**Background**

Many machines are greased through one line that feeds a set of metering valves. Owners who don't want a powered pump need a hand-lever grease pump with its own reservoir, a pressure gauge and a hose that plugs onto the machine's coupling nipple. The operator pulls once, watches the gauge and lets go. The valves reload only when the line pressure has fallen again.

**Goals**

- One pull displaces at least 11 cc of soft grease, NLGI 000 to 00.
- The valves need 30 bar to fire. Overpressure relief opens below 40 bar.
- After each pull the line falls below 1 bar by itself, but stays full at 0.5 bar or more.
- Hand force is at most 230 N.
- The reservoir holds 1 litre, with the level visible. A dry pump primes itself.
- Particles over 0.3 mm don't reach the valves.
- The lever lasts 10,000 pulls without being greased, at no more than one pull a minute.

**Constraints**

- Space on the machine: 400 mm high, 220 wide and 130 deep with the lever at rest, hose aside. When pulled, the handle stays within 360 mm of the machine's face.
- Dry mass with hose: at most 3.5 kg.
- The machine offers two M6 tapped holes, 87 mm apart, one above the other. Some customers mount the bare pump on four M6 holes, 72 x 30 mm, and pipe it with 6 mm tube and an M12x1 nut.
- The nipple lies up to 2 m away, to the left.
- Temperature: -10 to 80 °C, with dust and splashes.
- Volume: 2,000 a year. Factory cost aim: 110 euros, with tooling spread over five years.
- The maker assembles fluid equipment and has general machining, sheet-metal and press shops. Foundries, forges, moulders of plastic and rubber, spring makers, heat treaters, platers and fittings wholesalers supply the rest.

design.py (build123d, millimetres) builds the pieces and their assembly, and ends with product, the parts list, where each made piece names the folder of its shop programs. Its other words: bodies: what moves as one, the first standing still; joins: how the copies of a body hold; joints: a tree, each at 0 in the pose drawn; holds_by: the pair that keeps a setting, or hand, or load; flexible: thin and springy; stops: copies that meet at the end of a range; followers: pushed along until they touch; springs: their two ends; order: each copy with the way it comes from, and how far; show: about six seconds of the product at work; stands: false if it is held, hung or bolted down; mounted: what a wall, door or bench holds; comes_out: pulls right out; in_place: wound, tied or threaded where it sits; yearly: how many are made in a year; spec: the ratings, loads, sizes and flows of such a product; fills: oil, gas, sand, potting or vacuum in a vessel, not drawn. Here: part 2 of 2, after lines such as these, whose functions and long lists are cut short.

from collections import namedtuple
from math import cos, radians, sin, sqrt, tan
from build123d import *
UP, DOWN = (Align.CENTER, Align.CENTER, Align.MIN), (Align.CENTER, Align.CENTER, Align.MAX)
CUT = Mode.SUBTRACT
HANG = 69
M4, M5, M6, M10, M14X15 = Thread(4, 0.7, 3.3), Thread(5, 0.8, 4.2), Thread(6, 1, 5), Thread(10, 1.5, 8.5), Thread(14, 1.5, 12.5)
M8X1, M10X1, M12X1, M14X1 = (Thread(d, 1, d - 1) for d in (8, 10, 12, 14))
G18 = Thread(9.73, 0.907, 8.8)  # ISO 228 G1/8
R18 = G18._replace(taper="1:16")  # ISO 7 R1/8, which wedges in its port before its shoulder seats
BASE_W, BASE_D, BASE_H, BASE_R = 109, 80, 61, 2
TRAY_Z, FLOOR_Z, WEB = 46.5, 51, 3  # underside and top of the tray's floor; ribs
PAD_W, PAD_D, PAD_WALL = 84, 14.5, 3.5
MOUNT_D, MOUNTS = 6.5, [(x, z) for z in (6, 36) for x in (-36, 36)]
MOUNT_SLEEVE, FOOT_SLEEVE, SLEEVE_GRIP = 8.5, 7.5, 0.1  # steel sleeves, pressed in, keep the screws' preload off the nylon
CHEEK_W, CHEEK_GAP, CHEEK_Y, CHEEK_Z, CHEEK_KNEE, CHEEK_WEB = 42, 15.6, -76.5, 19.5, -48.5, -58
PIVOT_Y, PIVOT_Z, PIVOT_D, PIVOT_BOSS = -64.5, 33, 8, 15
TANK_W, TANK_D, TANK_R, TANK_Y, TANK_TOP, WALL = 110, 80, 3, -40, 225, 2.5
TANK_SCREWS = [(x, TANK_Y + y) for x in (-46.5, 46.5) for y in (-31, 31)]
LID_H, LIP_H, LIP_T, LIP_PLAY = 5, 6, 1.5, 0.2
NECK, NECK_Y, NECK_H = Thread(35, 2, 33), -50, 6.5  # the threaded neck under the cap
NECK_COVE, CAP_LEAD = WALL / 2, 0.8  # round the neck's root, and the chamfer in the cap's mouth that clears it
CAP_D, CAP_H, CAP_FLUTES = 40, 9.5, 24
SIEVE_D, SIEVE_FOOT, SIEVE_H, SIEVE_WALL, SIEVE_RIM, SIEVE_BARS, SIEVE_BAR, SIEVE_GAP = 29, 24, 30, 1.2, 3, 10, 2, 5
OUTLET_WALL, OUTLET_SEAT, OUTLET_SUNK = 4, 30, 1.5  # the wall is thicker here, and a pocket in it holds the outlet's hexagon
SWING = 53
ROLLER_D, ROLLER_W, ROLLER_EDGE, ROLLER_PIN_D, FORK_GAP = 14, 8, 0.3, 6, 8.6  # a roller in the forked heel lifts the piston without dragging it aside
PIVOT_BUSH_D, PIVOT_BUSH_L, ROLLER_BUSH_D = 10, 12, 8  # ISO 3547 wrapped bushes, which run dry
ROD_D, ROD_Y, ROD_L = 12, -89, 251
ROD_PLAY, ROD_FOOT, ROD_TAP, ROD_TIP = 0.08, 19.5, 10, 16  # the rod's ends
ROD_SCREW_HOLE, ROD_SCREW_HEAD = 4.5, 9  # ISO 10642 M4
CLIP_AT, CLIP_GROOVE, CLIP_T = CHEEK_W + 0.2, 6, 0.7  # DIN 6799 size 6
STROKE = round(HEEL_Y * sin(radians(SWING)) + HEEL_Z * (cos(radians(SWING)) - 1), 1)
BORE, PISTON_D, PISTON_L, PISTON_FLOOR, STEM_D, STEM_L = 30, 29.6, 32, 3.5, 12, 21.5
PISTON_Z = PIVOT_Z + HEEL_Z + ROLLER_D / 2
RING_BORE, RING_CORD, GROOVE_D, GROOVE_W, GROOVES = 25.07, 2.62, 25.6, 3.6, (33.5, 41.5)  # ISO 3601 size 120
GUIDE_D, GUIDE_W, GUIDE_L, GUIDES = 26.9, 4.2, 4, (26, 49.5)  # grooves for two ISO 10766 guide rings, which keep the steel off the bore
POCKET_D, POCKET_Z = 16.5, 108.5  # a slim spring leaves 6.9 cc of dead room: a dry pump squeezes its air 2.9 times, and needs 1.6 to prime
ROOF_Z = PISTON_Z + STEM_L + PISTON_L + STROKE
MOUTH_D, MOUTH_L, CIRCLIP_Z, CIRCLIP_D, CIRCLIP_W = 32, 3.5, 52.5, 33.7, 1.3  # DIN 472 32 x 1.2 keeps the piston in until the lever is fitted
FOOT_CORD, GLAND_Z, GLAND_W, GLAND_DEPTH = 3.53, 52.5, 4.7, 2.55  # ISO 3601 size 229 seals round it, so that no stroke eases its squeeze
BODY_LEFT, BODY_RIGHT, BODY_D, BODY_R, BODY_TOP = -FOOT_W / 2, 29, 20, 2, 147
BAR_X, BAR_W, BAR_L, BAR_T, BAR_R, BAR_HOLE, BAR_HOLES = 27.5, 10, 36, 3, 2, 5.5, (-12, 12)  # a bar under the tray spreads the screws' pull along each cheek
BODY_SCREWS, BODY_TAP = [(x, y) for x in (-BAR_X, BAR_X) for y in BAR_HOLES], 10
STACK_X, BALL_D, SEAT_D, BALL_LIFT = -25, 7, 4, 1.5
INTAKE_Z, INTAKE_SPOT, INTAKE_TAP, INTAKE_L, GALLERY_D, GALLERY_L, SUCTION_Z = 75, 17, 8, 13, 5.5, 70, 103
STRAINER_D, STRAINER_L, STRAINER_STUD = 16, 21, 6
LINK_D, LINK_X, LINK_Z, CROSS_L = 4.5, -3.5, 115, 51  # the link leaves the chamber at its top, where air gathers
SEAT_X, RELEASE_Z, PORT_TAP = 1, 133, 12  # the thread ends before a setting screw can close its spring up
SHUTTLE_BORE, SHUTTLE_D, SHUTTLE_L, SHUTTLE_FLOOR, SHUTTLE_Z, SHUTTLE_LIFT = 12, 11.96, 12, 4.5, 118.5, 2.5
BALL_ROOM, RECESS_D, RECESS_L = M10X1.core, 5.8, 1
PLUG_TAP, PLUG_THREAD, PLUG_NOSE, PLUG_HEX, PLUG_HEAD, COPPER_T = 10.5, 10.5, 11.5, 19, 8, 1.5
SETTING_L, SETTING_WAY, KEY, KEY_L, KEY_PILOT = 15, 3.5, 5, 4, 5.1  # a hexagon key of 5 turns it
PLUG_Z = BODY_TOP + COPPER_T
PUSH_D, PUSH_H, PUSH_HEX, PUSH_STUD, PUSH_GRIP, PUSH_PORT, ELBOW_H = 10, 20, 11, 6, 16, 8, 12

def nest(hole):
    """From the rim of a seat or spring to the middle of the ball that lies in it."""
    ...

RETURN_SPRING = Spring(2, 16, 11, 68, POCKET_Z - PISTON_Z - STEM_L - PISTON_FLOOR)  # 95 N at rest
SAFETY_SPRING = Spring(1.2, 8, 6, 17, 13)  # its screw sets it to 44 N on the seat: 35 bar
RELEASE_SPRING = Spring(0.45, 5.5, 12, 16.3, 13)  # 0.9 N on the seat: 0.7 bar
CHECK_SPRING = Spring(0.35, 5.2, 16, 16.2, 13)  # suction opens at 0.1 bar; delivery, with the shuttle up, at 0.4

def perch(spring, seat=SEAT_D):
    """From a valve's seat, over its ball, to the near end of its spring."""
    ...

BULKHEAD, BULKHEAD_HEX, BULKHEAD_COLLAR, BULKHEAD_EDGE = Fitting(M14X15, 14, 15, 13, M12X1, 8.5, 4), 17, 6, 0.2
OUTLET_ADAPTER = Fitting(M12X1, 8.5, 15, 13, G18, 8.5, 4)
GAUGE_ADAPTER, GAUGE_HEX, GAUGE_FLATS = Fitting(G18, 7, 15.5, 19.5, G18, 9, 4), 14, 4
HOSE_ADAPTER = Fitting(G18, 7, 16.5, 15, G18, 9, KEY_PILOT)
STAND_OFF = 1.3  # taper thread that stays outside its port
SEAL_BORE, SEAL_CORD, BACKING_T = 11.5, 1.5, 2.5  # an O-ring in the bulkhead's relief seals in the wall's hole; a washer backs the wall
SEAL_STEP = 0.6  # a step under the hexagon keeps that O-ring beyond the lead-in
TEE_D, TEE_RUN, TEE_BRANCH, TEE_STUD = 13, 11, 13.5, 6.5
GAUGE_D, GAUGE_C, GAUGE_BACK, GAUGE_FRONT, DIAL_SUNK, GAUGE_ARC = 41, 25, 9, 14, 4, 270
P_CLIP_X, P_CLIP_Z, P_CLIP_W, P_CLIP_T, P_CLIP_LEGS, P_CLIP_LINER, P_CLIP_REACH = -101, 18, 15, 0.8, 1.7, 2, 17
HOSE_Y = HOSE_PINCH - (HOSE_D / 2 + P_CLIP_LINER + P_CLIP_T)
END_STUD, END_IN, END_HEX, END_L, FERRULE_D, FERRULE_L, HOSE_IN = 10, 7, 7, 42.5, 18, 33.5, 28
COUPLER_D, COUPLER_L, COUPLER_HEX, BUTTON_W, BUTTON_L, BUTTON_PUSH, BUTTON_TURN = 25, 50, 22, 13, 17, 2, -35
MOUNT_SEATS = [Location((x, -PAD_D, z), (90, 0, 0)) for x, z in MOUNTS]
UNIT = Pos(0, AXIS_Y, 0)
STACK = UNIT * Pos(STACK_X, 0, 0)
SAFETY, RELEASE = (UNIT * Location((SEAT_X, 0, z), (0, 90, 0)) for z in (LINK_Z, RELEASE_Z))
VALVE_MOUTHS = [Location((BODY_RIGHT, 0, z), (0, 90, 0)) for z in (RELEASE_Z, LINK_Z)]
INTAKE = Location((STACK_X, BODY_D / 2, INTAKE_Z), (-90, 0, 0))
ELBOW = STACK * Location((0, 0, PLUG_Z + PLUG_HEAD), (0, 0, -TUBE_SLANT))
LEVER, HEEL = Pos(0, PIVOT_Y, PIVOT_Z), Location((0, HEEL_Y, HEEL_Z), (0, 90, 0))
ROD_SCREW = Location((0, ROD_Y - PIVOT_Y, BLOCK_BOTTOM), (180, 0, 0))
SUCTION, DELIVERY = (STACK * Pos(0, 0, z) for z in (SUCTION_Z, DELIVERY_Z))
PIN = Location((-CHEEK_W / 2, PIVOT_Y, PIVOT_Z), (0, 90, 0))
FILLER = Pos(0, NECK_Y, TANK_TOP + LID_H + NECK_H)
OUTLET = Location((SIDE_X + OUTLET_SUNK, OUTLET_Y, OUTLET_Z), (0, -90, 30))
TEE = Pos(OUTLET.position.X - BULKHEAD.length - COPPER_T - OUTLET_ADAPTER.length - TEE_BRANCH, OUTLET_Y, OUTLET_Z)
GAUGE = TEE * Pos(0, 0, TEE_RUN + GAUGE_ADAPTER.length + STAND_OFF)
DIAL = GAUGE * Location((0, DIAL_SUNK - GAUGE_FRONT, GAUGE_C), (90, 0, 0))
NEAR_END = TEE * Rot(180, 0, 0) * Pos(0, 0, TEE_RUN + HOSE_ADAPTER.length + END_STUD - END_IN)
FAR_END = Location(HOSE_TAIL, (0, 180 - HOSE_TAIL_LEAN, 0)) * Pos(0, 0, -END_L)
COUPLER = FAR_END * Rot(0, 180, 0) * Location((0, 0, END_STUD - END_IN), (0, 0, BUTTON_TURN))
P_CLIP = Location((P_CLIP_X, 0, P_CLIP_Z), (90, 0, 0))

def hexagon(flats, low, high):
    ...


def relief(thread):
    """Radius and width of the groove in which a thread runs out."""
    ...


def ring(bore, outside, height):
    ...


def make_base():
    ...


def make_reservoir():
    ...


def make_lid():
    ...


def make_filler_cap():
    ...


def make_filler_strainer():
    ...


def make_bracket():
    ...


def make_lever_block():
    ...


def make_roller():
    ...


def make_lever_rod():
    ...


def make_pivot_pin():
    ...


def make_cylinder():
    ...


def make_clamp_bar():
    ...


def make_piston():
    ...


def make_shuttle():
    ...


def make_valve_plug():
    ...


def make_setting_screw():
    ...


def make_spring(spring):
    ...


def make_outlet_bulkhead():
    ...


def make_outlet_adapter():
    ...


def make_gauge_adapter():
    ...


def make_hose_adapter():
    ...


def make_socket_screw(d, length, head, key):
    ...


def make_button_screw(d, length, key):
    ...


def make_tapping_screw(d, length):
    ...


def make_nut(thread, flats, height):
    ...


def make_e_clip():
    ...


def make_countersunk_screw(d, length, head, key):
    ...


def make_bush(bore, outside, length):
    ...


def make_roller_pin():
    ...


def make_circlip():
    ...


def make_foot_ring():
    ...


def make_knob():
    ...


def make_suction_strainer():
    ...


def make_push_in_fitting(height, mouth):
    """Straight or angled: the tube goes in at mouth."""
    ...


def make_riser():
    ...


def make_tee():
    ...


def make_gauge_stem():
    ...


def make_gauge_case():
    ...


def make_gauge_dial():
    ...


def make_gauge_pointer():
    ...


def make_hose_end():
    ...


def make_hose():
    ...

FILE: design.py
def make_clip_band():
    with BuildPart() as band:
        with BuildSketch(Plane.XZ):
            with Locations((0, -HOSE_Y)):
                Circle(-HOSE_Y)
            Rectangle(P_CLIP_REACH + 7, P_CLIP_LEGS, align=Align.MIN)
            with Locations((0, P_CLIP_T)):
                Rectangle(2 * P_CLIP_REACH, P_CLIP_LEGS - 2 * P_CLIP_T, align=Align.MIN, mode=CUT)
            with Locations((0, -HOSE_Y)):
                Circle(-HOSE_Y - P_CLIP_T, mode=CUT)
        extrude(amount=P_CLIP_W / 2, both=True)
        fillet(band.edges().filter_by(Axis.Z).group_by(Axis.X)[-1], 7)
        with Locations((P_CLIP_REACH, 0)):
            Hole(3.2)
    return band.part


def make_clip_liner():
    with BuildPart() as liner:
        with BuildSketch(Plane.YZ):  # a channel that grips the band's edges
            with Locations((0, P_CLIP_T + P_CLIP_LINER)):
                RectangleRounded(P_CLIP_W + 3.5, P_CLIP_T + P_CLIP_LINER + 1.5, 1, align=(Align.CENTER, Align.MAX))
            Rectangle(P_CLIP_W, P_CLIP_T, align=(Align.CENTER, Align.MIN), mode=CUT)
            Rectangle(P_CLIP_W - 6, 2, align=(Align.CENTER, Align.MAX), mode=CUT)
        revolve(axis=Axis((0, 0, -HOSE_Y), (0, 1, 0)), revolution_arc=300)
        split(bisect_by=Plane.XY)
    return liner.part


def button_plug(play, sunk):
    """The outline of the coupler's button, from so far under the barrel's skin outward."""
    with BuildPart() as plug:
        with BuildSketch(Plane.YZ.offset(COUPLER_D / 2 - sunk)), Locations((0, COUPLER_L - 2.5 - BUTTON_L / 2)):
            RectangleRounded(BUTTON_W + play, BUTTON_L + play, 4)
        extrude(amount=2 * sunk)
    return plug.part


def make_coupler_body():
    with BuildPart() as body:
        with Locations((0, 0, COUPLER_L)):
            Cylinder(COUPLER_D / 2, COUPLER_L - 11, align=DOWN)
        fillet(body.edges().group_by(Axis.Z)[-1], 1.5)
        add(hexagon(COUPLER_HEX, 0, 12))
        Cylinder(G18.d / 2, 9, align=UP, mode=CUT)
        with Locations((0, 0, COUPLER_L)):
            CounterBoreHole(2.75, 5.5, 25)  # takes the plug on the machine
        add(button_plug(0.5, 3 + BUTTON_PUSH), mode=CUT)
    return body.part


def make_coupler_button():
    with BuildPart() as button:
        add(button_plug(0, 3))
        Cylinder(COUPLER_D / 2 + 0.4, COUPLER_L, align=UP, mode=Mode.INTERSECT)
    return button.part


if __name__ == "__main__":
    ball, setting_screw, check_spring = Sphere(BALL_D / 2), make_setting_screw(), make_spring(CHECK_SPRING)
    hose_end, backing = make_hose_end(), OUTLET * Location((0, 0, OUTLET_SUNK - OUTLET_WALL), (180, 0, 0))
    clip_seat = P_CLIP * Pos(P_CLIP_REACH, 0, P_CLIP_LEGS)
    assembly = Compound(children=[
        Location() * make_bracket(),  # Bracket-1
        Location() * make_base(),  # Base-1
        Location() * make_reservoir(),  # Reservoir-1
        Pos(0, 0, TANK_TOP) * make_lid(),  # Lid-1
        FILLER * make_filler_strainer(),  # Filler strainer-1
        FILLER * Pos(0, 0, SIEVE_WALL) * make_filler_cap(),  # Filler cap-1
        *[Location((x, y, TRAY_Z), (180, 0, 0)) * make_tapping_screw(4.2, 16) for x, y in TANK_SCREWS],  # Reservoir screw
        *[seat * Pos(0, 0, -PAD_D) * ring(MOUNT_D, MOUNT_SLEEVE, PAD_D) for seat in MOUNT_SEATS],  # Mounting sleeve
        *[seat * ring(6.4, 12, 1.6) for seat in MOUNT_SEATS],  # Washer M6
        *[seat * Pos(0, 0, 1.6) * make_socket_screw(6, 22, 10, 5) for seat in MOUNT_SEATS],  # Mounting screw
        LEVER * make_lever_block(),  # Lever block-1
        LEVER * Location((-PIVOT_BUSH_L / 2, 0, 0), (0, 90, 0)) * make_bush(PIVOT_D, PIVOT_BUSH_D, PIVOT_BUSH_L),  # Pivot bush-1
        LEVER * HEEL * make_roller(),  # Roller-1
        LEVER * HEEL * Pos(0, 0, -ROLLER_W / 2) * make_bush(ROLLER_PIN_D + 0.03, ROLLER_BUSH_D, ROLLER_W),  # Roller bush-1
        LEVER * HEEL * make_roller_pin(),  # Roller pin-1
        Pos(0, ROD_Y, TRAY_Z) * make_lever_rod(),  # Lever rod-1
        LEVER * ROD_SCREW * make_countersunk_screw(M4.d, 12, ROD_SCREW_HEAD, 2.5),  # Rod screw-1
        Pos(0, ROD_Y, TRAY_Z + ROD_L) * make_knob(),  # Ball knob-1
        PIN * make_pivot_pin(),  # Pivot pin-1
        PIN * Location((0, 0, CLIP_AT), (0, 0, 180)) * make_e_clip(),  # E-clip-1
        UNIT * make_cylinder(),  # Cylinder-1
        UNIT * Pos(0, 0, GLAND_Z + GLAND_W / 2) * make_foot_ring(),  # Floor O-ring-1
        UNIT * Pos(0, 0, CIRCLIP_Z) * make_circlip(),  # Circlip-1
        *[UNIT * Pos(x, y, TRAY_Z) * ring(BAR_HOLE, FOOT_SLEEVE, FLOOR_Z - TRAY_Z) for x, y in BODY_SCREWS],  # Spacer sleeve
        *[UNIT * Pos(x, 0, TRAY_Z - BAR_T) * make_clamp_bar() for x in (-BAR_X, BAR_X)],  # Clamp bar
        *[UNIT * Location((x, y, TRAY_Z - BAR_T), (180, 0, 0)) * make_button_screw(M5.d, 16, 3) for x, y in BODY_SCREWS],  # Cylinder screw
        UNIT * Pos(0, 0, PISTON_Z) * make_piston(),  # Piston-1
        *[UNIT * Pos(0, 0, PISTON_Z + z) * Torus((RING_BORE + RING_CORD) / 2, RING_CORD / 2) for z in GROOVES],  # Piston O-ring
        *[UNIT * Pos(0, 0, PISTON_Z + z - GUIDE_L / 2) * make_bush(GUIDE_D, BORE - 0.05, GUIDE_L) for z in GUIDES],  # Guide ring
        UNIT * Pos(0, 0, POCKET_Z - RETURN_SPRING.fitted) * make_spring(RETURN_SPRING),  # Return spring-1
        UNIT * INTAKE * make_suction_strainer(),  # Suction strainer-1
        SUCTION * Pos(0, 0, nest(GALLERY_D)) * ball,  # Valve ball-1
        *[seat * Pos(0, 0, nest(SEAT_D)) * ball for seat in (DELIVERY, RELEASE, SAFETY)],  # Valve ball
        *[seat * Pos(0, 0, perch(CHECK_SPRING, d)) * check_spring for seat, d in ((SUCTION, GALLERY_D), (DELIVERY, SEAT_D))],  # Check spring
        RELEASE * Pos(0, 0, perch(RELEASE_SPRING)) * make_spring(RELEASE_SPRING),  # Release spring-1
        SAFETY * Pos(0, 0, perch(SAFETY_SPRING)) * make_spring(SAFETY_SPRING),  # Safety spring-1
        STACK * Pos(0, 0, SHUTTLE_Z) * make_shuttle(),  # Shuttle-1
        STACK * Pos(0, 0, BODY_TOP) * ring(14.2, 18, COPPER_T),  # Sealing ring-1
        STACK * Pos(0, 0, PLUG_Z) * make_valve_plug(),  # Valve plug-1
        RELEASE * Pos(0, 0, perch(RELEASE_SPRING) + RELEASE_SPRING.fitted - RECESS_L) * setting_screw,  # Setting screw-1
        SAFETY * Pos(0, 0, perch(SAFETY_SPRING) + SAFETY_SPRING.fitted) * setting_screw,  # Setting screw-2
        *[UNIT * mouth * Rot(0, 0, 30) * make_nut(M10X1, 14, 3) for mouth in VALVE_MOUTHS],  # Lock nut
        ELBOW * make_push_in_fitting(ELBOW_H + PUSH_HEX / 2, Location((PUSH_H, 0, ELBOW_H), (0, 90, 0))),  # Push-in elbow-1
        OUTLET * Location((0, 0, -BULKHEAD.stud), (180, 0, 0)) * make_push_in_fitting(PUSH_H, Pos(0, 0, PUSH_H)),  # Push-in fitting-1
        Location() * make_riser(),  # Riser tube-1
        OUTLET * make_outlet_bulkhead(),  # Outlet bulkhead-1
        OUTLET * Pos(0, 0, -SEAL_STEP - relief(M14X15)[1] / 2) * Torus((SEAL_BORE + SEAL_CORD) / 2, SEAL_CORD / 2),  # Bulkhead seal-1
        backing * ring(15, 28, BACKING_T),  # Bulkhead washer-1
        backing * Pos(0, 0, BACKING_T) * make_nut(M14X15, 21, 7),  # Bulkhead nut-1
        OUTLET * Pos(0, 0, BULKHEAD.length) * ring(12.2, 15.5, COPPER_T),  # Outlet ring-1
        OUTLET * Pos(0, 0, BULKHEAD.length + COPPER_T) * make_outlet_adapter(),  # Outlet adapter-1
        TEE * make_tee(),  # Tee-1
        TEE * Pos(0, 0, TEE_RUN) * make_gauge_adapter(),  # Gauge adapter-1
        TEE * Location((0, 0, -TEE_RUN), (180, 0, 0)) * make_hose_adapter(),  # Hose adapter-1
        GAUGE * make_gauge_stem(),  # Gauge stem-1
        DIAL * make_gauge_case(),  # Gauge case-1
        DIAL * make_gauge_dial(),  # Gauge dial-1
        DIAL * Rot(0, 0, GAUGE_ARC / 2) * make_gauge_pointer(),  # Gauge pointer-1
        DIAL * Pos(0, 0, DIAL_SUNK - 1) * Cylinder(GAUGE_D / 2 - 2.5, 1),  # Gauge window-1
        *[end * hose_end for end in (NEAR_END, FAR_END)],  # Hose end
        Location() * make_hose(),  # Hose-1
        P_CLIP * make_clip_band(),  # P-clip band-1
        P_CLIP * make_clip_liner(),  # P-clip liner-1
        clip_seat * ring(6.4, 12, 0.5),  # Wave washer-1
        clip_seat * Pos(0, 0, 0.5) * make_socket_screw(6, 8, 10, 5),  # Clip screw-1
        COUPLER * make_coupler_body(),  # Coupler body-1
        COUPLER * make_coupler_button(),  # Coupler button-1
    ])
    assembly.move(Pos(0, 0, HANG))


def at(place, z=0):
    """A point on a unit's axis, counted from the floor."""
    return list((Pos(0, 0, HANG) * place * Pos(0, 0, z)).position)


def threads(*rows):
    return {"threads": [{"male": male, "d": t.d, "pitch": t.pitch, "from": a if isinstance(a, list) else [0, 0, a], "to": b if isinstance(b, list) else [0, 0, b]}
                        | ({"taper": t.taper} if t.taper else {}) for male, t, a, b in rows]}


def both_ends(size, *more, step=0):
    return threads((True, size.male, -step, -size.stud), (False, size.female, size.length, size.length - size.depth), *more)


def made(folder, material, finish):
    return {"folder": folder, "material": material, "finish": finish}


def bought(name, material, finish, grams):
    return {"bought": name, "material": material, "finish": finish, "grams": grams}


def copies(name, count):
    return [f"{name}-{n + 1}" for n in range(count)]


def put(way, travel, *steps):
    """Steps that all come the same way; a list goes in at once."""
    return [{"put": step if isinstance(step, list) else [step], "from": way, "travel": travel} for step in steps]


ABOVE, BELOW, LEFT, RIGHT, FRONT, BEHIND = [0, 0, 1], [0, 0, -1], [-1, 0, 0], [1, 0, 0], [0, -1, 0], [0, 1, 0]
GAUGE_NAME, HOSE_NAME = "pressure gauge 40, 0 to 60 bar, R1/8 below", "hydraulic hose assembly DN6, NBR lined, 2 x R1/8 male, 2800 mm, 400 bar"
CLIP_NAME, COUPLER_NAME = "P-clip 12 mm, band 15 wide, rubber-lined steel, M6", "push-button quick coupler DN5.5, G1/8 female, 200 bar"
BUSH_STRIP = "mild steel strip with sintered bronze and PTFE lining"
# name, what carries its seat, the seat, its bore, the spring, its copy
VALVES = [("suction", "frame", SUCTION, GALLERY_D, CHECK_SPRING, "Check spring-1"), ("delivery", "shuttle", DELIVERY, SEAT_D, CHECK_SPRING, "Check spring-2"),
          ("release", "frame", RELEASE, SEAT_D, RELEASE_SPRING, "Release spring-1"), ("safety", "frame", SAFETY, SEAT_D, SAFETY_SPRING, "Safety spring-1")]
SEALED = [("Push-in elbow-1", "Valve plug-1"), ("Push-in fitting-1", "Outlet bulkhead-1"),
          ("Outlet adapter-1", "Outlet bulkhead-1"), ("Tee-1", "Outlet adapter-1"), ("Gauge adapter-1", "Tee-1"), ("Hose adapter-1", "Tee-1"),
          ("Gauge stem-1", "Gauge adapter-1"), ("Hose end-1", "Hose adapter-1"), ("Hose end-2", "Coupler body-1")]
CHAMBER, LINE = at(UNIT, ROOF_Z), at(TEE)

product = {
    "name": "Manual lever grease pump",
    "yearly": 2000,
    "pieces": {
        "Bracket": made("bracket", "aluminium 5052-H32", "aluminium"),
        "Base": made("base", "PA6-GF30", "black plastic"),
        "Reservoir": made("reservoir", "PA6", "#c9d1cf plastic"),
        "Lid": made("lid", "PA6-GF30", "black plastic") | threads((True, NECK, [0, NECK_Y, LID_H + NECK_COVE], [0, NECK_Y, LID_H + NECK_H])),
        "Filler cap": made("filler_cap", "PP", "black plastic") | threads((False, NECK, WALL - CAP_H + CAP_LEAD, -0.6)),
        "Filler strainer": made("filler_strainer", "PP", "white plastic"),
        "Lever block": made("lever_block", "alloy steel 42CrMo4", "zinc steel"),
        "Lever rod": made("lever_rod", "alloy steel 42CrMo4", "chrome") | threads((True, M10, ROD_L, ROD_L + ROD_TIP), (False, M4, -ROD_FOOT, ROD_TAP - ROD_FOOT)),
        "Roller": made("roller", "bearing steel 100Cr6", "blackened steel"),
        "Pivot pin": made("pivot_pin", "alloy steel 42CrMo4", "nickel"),
        "Cylinder": made("cylinder", "aluminium 6061-T6", "aluminium")
        | threads((False, M14X1, [STACK_X, 0, BODY_TOP], [STACK_X, 0, BODY_TOP - PLUG_TAP]),
                  (False, M10X1, [STACK_X, BODY_D / 2, INTAKE_Z], [STACK_X, BODY_D / 2 - INTAKE_TAP, INTAKE_Z]),
                  *[(False, M10X1, [BODY_RIGHT, 0, z], [BODY_RIGHT - PORT_TAP, 0, z]) for z in (LINK_Z, RELEASE_Z)],
                  *[(False, M5, [x, y, FLOOR_Z], [x, y, FLOOR_Z + BODY_TAP]) for x, y in BODY_SCREWS]),
        "Clamp bar": made("clamp_bar", "mild steel S235", "blackened steel"),
        "Piston": made("piston", "steel C45", "blackened steel"),
        "Shuttle": made("shuttle", "brass C360", "brass"),
        "Valve plug": made("valve_plug", "brass C360", "brass") | threads((True, M14X1, 0, -PLUG_THREAD), (False, M8X1, PLUG_HEAD, PLUG_HEAD - PUSH_PORT)),
        "Setting screw": made("setting_screw", "brass C360", "brass") | threads((True, M10X1, 0, SETTING_L)),
        **{f"{name} spring": made(f"{name.lower()}_spring", "spring steel", "steel") for name in ("Return", "Check", "Release", "Safety")},
        "Outlet bulkhead": made("outlet_bulkhead", "brass C360", "nickel") | both_ends(BULKHEAD, (False, M8X1, -BULKHEAD.stud, PUSH_PORT - BULKHEAD.stud), step=SEAL_STEP),
        "Outlet adapter": made("outlet_adapter", "brass C360", "nickel") | both_ends(OUTLET_ADAPTER),
        "Gauge adapter": made("gauge_adapter", "brass C360", "nickel") | both_ends(GAUGE_ADAPTER),
        "Hose adapter": made("hose_adapter", "brass C360", "nickel") | both_ends(HOSE_ADAPTER),
        "Reservoir screw": {"bought": "TAPPING 4.2x16"},
        "Mounting screw": {"bought": "ISO4762 M6x22", "finish": "zinc steel"},
        "Clip screw": {"bought": "ISO4762 M6x8", "finish": "zinc steel"},
        "Cylinder screw": {"bought": "ISO7380 M5x16", "finish": "blackened steel"},
        "Washer M6": {"bought": "ISO7089 M6", "finish": "zinc steel"},
        "Wave washer": {"bought": "DIN137 M6", "finish": "zinc steel"},
        "Bulkhead washer": {"bought": "ISO7089 M14", "finish": "zinc steel"},
        "Rod screw": {"bought": "ISO10642 M4x12", "finish": "zinc steel"},
        "Lock nut": bought("thin panel nut M10x1, hexagon 14, 3 thick, brass", "brass", "nickel", 2.5) | threads((False, M10X1, 0, 3)),
        "E-clip": {"bought": "DIN6799 6"},
        "Valve ball": {"bought": "BALL 7"},
        "Piston O-ring": {"bought": "ORING 25.07x2.62", "material": "rubber NBR"},
        "Sealing ring": bought("flat sealing ring DIN 7603 14 x 18 x 1.5, copper, for M14", "copper, annealed", "copper", 1.3),
        "Outlet ring": bought("flat sealing ring DIN 7603 12 x 15.5 x 1.5, copper, for M12", "copper, annealed", "copper", 1),
        "Floor O-ring": bought("O-ring ISO 3601 size 229, 59.92 x 3.53, NBR 70", "rubber NBR", "black rubber", 2.4),
        "Bulkhead seal": {"bought": "ORING 11.5x1.5", "material": "rubber NBR"},
        "Bulkhead nut": bought("thin nut ISO 8675 M14x1.5, zinc steel", "zinc steel", "zinc steel", 12) | threads((False, M14X15, 0, 7)),
        "Spacer sleeve": bought("compression limiter M5 x 4.5, bore 5.5, outside 7.5, steel", "zinc steel", "zinc steel", 0.7),
        "Mounting sleeve": bought("compression limiter M6 x 14.5, bore 6.5, outside 8.5, steel", "zinc steel", "zinc steel", 2.7),
        "Pivot bush": bought("wrapped composite bush 8 x 10 x 12", BUSH_STRIP, "tin-plated steel", 2.5),
        "Roller bush": bought("wrapped composite bush 6 x 8 x 8", BUSH_STRIP, "tin-plated steel", 1.3),
        "Roller pin": bought("hardened dowel pin 6 m6 x 15, steel", "hardened steel, 60 HRC", "ground steel", 3.3),
        "Guide ring": bought("piston guide ring 30 x 26.9 x 4, split, carbon-filled PTFE", "PTFE", "dark grey plastic", 1.1) | {"flexible": True},
        "Circlip": bought("bore circlip DIN 472 32 x 1.2, groove 33.7 x 1.3", "spring steel", "blackened steel", 2.3) | {"flexible": True},
        "Ball knob": bought("ball knob 35 mm, M10, black", "phenolic plastic", "polished black plastic", 29) | threads((False, M10, 0, ROD_TIP + 2)),
        "Suction strainer": bought("suction strainer M10x1, stainless mesh 250 micron", "stainless steel 304", "stainless steel", 12) | threads((True, M10X1, 0, -STRAINER_STUD)),
        "Push-in fitting": bought("push-in lubrication fitting M8x1, 6 mm tube, straight, 80 bar", "brass", "nickel", 10) | threads((True, M8X1, 0, -PUSH_STUD)),
        "Push-in elbow": bought("push-in lubrication elbow M8x1, 6 mm tube, swivelling, 80 bar", "brass", "nickel", 17) | threads((True, M8X1, 0, -PUSH_STUD)),
        "Riser tube": bought("nylon lubrication tube 6 x 3, 85 bar", "PA12", "white plastic", 3.7) | {"flexible": True},
        "Tee": bought("tee, G1/8 female run, R1/8 male branch, 150 bar", "brass", "nickel", 23)
        | threads((False, G18, TEE_RUN, TEE_RUN - 8.5), (False, G18, -TEE_RUN, 8.5 - TEE_RUN), (True, R18, [TEE_BRANCH - STAND_OFF, 0, 0], [TEE_BRANCH + TEE_STUD, 0, 0])),
        "Gauge stem": bought(GAUGE_NAME, "brass", "brass", 11) | threads((True, R18, 0, -8)),
        "Gauge case": bought(GAUGE_NAME, "stainless steel 304", "stainless steel", 45),
        "Gauge dial": bought(GAUGE_NAME, "aluminium", "white paint", 1.5),
        "Gauge pointer": bought(GAUGE_NAME, "aluminium", "black paint", 0.1),
        "Gauge window": bought(GAUGE_NAME, "acrylic", "clear", 1.2),
        "Hose end": bought(HOSE_NAME, "zinc steel", "zinc steel", 45) | threads((True, R18, 0, -END_STUD)),
        "Hose": bought(HOSE_NAME, "rubber NBR with wire braid", "black rubber", 730) | {"flexible": True},
        "P-clip band": bought(CLIP_NAME, "zinc steel", "zinc steel", 10) | {"flexible": True},
        "P-clip liner": bought(CLIP_NAME, "rubber", "black rubber", 2) | {"flexible": True},
        "Coupler body": bought(COUPLER_NAME, "stainless steel 420", "steel", 130) | threads((False, G18, 0, 9)),
        "Coupler button": bought(COUPLER_NAME, "stainless steel 420", "steel", 5),
    },
    "bodies": {"frame": ["Bracket-1"], "lever": ["Lever block-1", "Pivot bush-1", "Roller pin-1", "Lever rod-1", "Rod screw-1", "Ball knob-1"],
               "roller": ["Roller-1", "Roller bush-1"], "piston": ["Piston-1", *copies("Piston O-ring", 2), *copies("Guide ring", 2)],
               "shuttle": ["Shuttle-1"], **{valve[0]: [f"Valve ball-{n + 1}"] for n, valve in enumerate(VALVES)},
               "pointer": ["Gauge pointer-1"], "cap": ["Filler cap-1"], "button": ["Coupler button-1"]},
    "joins": [*[["Riser tube-1", grip, "press"] for grip in ("Push-in elbow-1", "Push-in fitting-1")],  # the fitting's collet grips the tube
              *[[end, "Hose-1", "crimp"] for end in copies("Hose end", 2)],
              ["Pivot bush-1", "Lever block-1", "press"], ["Roller pin-1", "Lever block-1", "press"], ["Roller bush-1", "Roller-1", "press"],
              *[[sleeve, "Base-1", "press"] for sleeve in copies("Mounting sleeve", 4) + copies("Spacer sleeve", 4)],
              # screwed, and sealed with anaerobic sealant
              *[[male, female, "glue"] for male, female in SEALED],
              # screwed, and locked with anaerobic compound
              *[[screw, "Bracket-1", "glue"] for screw in copies("Mounting screw", 4)],  # 4.5 N m, on the sleeves
              *[[screw, "Cylinder-1", "glue"] for screw in copies("Cylinder screw", 4)],  # 4 N m, on the sleeves
              ["Bulkhead nut-1", "Outlet bulkhead-1", "glue"],  # 2.5 N m clamps the wall between hexagon and washer
              ["Ball knob-1", "Lever rod-1", "glue"], ["Lever rod-1", "Lever block-1", "glue"], ["Rod screw-1", "Lever rod-1", "glue"],
              ["Gauge case-1", "Gauge window-1", "crimp"], ["P-clip liner-1", "Hose-1", "clamp"], ["Lid-1", "Reservoir-1", "snap"], ["Filler strainer-1", "Lid-1", "rests"]],
    "joints": [
        # the hand pulls the lever; the return spring brings it back through the piston
        {"name": "lever", "type": "hinge", "on": "frame", "moves": "lever", "at": at(PIN, CHEEK_W / 2), "axis": RIGHT, "range": [0, SWING], "holds_by": "hand"},
        {"name": "roller", "type": "hinge", "on": "lever", "moves": "roller", "at": at(LEVER * HEEL), "axis": RIGHT},
        {"name": "piston", "type": "slide", "on": "frame", "moves": "piston", "at": at(UNIT, BASE_H), "axis": ABOVE, "range": [0, STROKE]},
        {"name": "shuttle", "type": "slide", "on": "frame", "moves": "shuttle", "at": at(DELIVERY), "axis": ABOVE, "range": [0, SHUTTLE_LIFT], "holds_by": "load"},
        # the balls' working lift; a surge lifts them further, until their springs close up or the delivery ball meets the plug
        *[{"name": name, "type": "slide", "on": on, "moves": name, "at": at(seat, nest(bore)), "axis": list(seat.z_axis.direction), "range": [0, BALL_LIFT], "holds_by": "load"}
          for name, on, seat, bore, _, _ in VALVES],
        {"name": "pointer", "type": "hinge", "on": "frame", "moves": "pointer", "at": at(DIAL), "axis": BEHIND, "range": [0, GAUGE_ARC], "holds_by": "load"},
        {"name": "cap", "type": "screw", "on": "frame", "moves": "cap", "at": at(FILLER), "axis": ABOVE, "pitch": NECK.pitch, "range": [0, 1080], "comes_out": True},
        {"name": "button", "type": "slide", "on": "frame", "moves": "button", "at": at(COUPLER * Pos(COUPLER_D / 2, 0, 0), COUPLER_L - BUTTON_L / 2),
         "axis": list(-COUPLER.x_axis.direction), "range": [0, BUTTON_PUSH]},
    ],
    "stops": [{"joint": "lever", "at": 0, "between": ["Lever block-1", "Base-1"]}, {"joint": "piston", "at": STROKE, "between": ["Piston-1", "Cylinder-1"]},
              {"joint": "shuttle", "at": 0, "between": ["Shuttle-1", "Cylinder-1"]}, {"joint": "shuttle", "at": SHUTTLE_LIFT, "between": ["Shuttle-1", "Valve plug-1"]}],
    "followers": [{"joint": "piston", "between": ["Piston-1", "Roller-1"], "toward": -1}],
    "springs": [{"copy": "Return spring-1", "from": ["piston", at(UNIT, POCKET_Z - RETURN_SPRING.fitted)], "to": ["frame", at(UNIT, POCKET_Z)]},
                *[{"copy": copy, "from": [name, at(seat, perch(spring, bore))], "to": ["shuttle" if name == "suction" else "frame", at(seat, perch(spring, bore) + spring.fitted)]}
                  for name, _, seat, bore, spring, copy in VALVES]],
    "order": [
        {"group": "piston", "steps": [{"put": ["Piston-1"]}, *put(BELOW, 40, "Piston O-ring-1", "Guide ring-1"), *put(ABOVE, 15, "Piston O-ring-2", "Guide ring-2")]},
        {"group": "unit", "steps": [  # a blow on each ball coins its seat; the closed unit's valves are set on the bench
            {"put": ["Cylinder-1"]},
            *put(ABOVE, 55, "Valve ball-1", "Check spring-1", "Shuttle-1", "Valve ball-2", "Check spring-2", "Sealing ring-1", "Valve plug-1", "Push-in elbow-1"),
            *put(RIGHT, 35, "Valve ball-4", "Safety spring-1", "Setting screw-2", "Lock nut-2", "Valve ball-3", "Release spring-1", "Setting screw-1", "Lock nut-1"),
            *put(BEHIND, 8, "Suction strainer-1"), *put(BELOW, 70, "Return spring-1", "@piston", "Circlip-1", "Floor O-ring-1")]},
        {"put": ["Base-1"]}, *put(BEHIND, 20, copies("Mounting sleeve", 4)), *put(ABOVE, 30, copies("Spacer sleeve", 4), "Reservoir-1"),
        *put(ABOVE, 200, "@unit"), *put(BELOW, 70, copies("Clamp bar", 2), copies("Cylinder screw", 4), copies("Reservoir screw", 4)),
        {"group": "outlet", "steps": [{"put": ["Outlet bulkhead-1"]}, *put(RIGHT, 20, "Bulkhead seal-1", "Push-in fitting-1"),
                                      *put(LEFT, 20, "Outlet ring-1", "Outlet adapter-1", "Tee-1")]},  # made up in the vise, off the nylon wall
        *put(LEFT, 40, "@outlet"), *[{"put": [copy], "path": [[38, 0, 0], [0, 0, 45]]} for copy in ("Bulkhead washer-1", "Bulkhead nut-1")],
        {"put": ["Riser tube-1"], "in_place": "threaded"},  # bent by hand and pushed into both fittings
        {"group": "roller", "steps": [{"put": ["Roller-1"]}, *put(LEFT, 10, "Roller bush-1")]},
        {"group": "block", "steps": [{"put": ["Lever block-1"]}, *put(BEHIND, 20, "@roller"), *put(LEFT, 20, "Roller pin-1", "Pivot bush-1")]},
        *put(BELOW, 50, "@block"), *put(LEFT, 85, "Pivot pin-1"), *put(BELOW, 45, "E-clip-1"),
        *put(ABOVE, 40, "Lever rod-1"), *put(BELOW, 20, "Rod screw-1"),
        *put(ABOVE, 40, "Ball knob-1", "Lid-1", "Filler strainer-1", "Filler cap-1"),
        *put(BELOW, 20, "Hose adapter-1"),
        *put(ABOVE, 20, "Gauge adapter-1", [f"Gauge {part}-1" for part in ("stem", "case", "dial", "pointer", "window")]),
        *put(BEHIND, 70, "Bracket-1"), {"put": copies("Washer M6", 4), "path": [[0, -5, 0], [0, 0, -45]]}, *put(FRONT, 110, copies("Mounting screw", 4)),
        *put(BELOW, 10, ["Hose end-1", "Hose-1", "Hose end-2"]),  # screwed in while straight, and coiled afterwards
        {"put": ["P-clip band-1", "P-clip liner-1"], "in_place": "opened"}, *put(FRONT, 30, "Wave washer-1", "Clip screw-1"),
        *put(list(COUPLER.z_axis.direction), 15, ["Coupler body-1", "Coupler button-1"]),
    ],
    "show": [{"move": {"lever": 3, "shuttle": SHUTTLE_LIFT}, "seconds": 0.3},
             {"move": {"lever": SWING - 10, "delivery": BALL_LIFT, "pointer": GAUGE_ARC * 35 / 60}, "seconds": 1.8},
             {"move": {"lever": SWING, "delivery": 0, "safety": BALL_LIFT}, "seconds": 0.5},
             {"move": {"safety": 0}, "seconds": 0.4},
             {"move": {"lever": SWING - 8, "shuttle": 0, "release": BALL_LIFT, "suction": BALL_LIFT, "pointer": 60}, "seconds": 0.7},
             {"move": {"lever": 0, "release": 0, "pointer": 0}, "seconds": 2},
             {"move": {"suction": 0}, "seconds": 0.3}],
    "stands": False,
    "mounted": ["Bracket-1"],
    "fills": [{"in": "Reservoir-1", "of": "grease", "litres": 1}],  # NLGI 000 to 00
    "spec": {
        "celsius": [-10, 80],
        "mates": [["Outlet bulkhead-1", "M12x1"], ["Gauge adapter-1", "G1/8 port"], ["Hose adapter-1", "G1/8 port"]],
        "work": [{"drive": "lever", "by": "arm", "out": "piston", "travel": STROKE, "newtons": 2470}],
        "loads": [{"joint": "lever", "newtons": 230}, {"in": "Cylinder-1", "bar": 35}],
        "flows": [
            {"of": "grease", "bar": 1, "in": at(STACK, INTAKE_Z), "out": CHAMBER, "open": {"suction": BALL_LIFT}, "shut": {"suction": 0}},
            {"of": "grease", "bar": 35, "in": CHAMBER, "out": LINE, "open": {"shuttle": SHUTTLE_LIFT, "delivery": BALL_LIFT}, "shut": {"delivery": 0}},
            {"of": "grease", "bar": 35, "in": CHAMBER, "out": at(SAFETY, 30), "open": {"safety": BALL_LIFT}, "shut": {"safety": 0}},
            {"of": "grease", "bar": 35, "in": LINE, "out": at(RELEASE, 30), "open": {"release": BALL_LIFT}, "shut": {"release": 0}},
        ],
    },
}
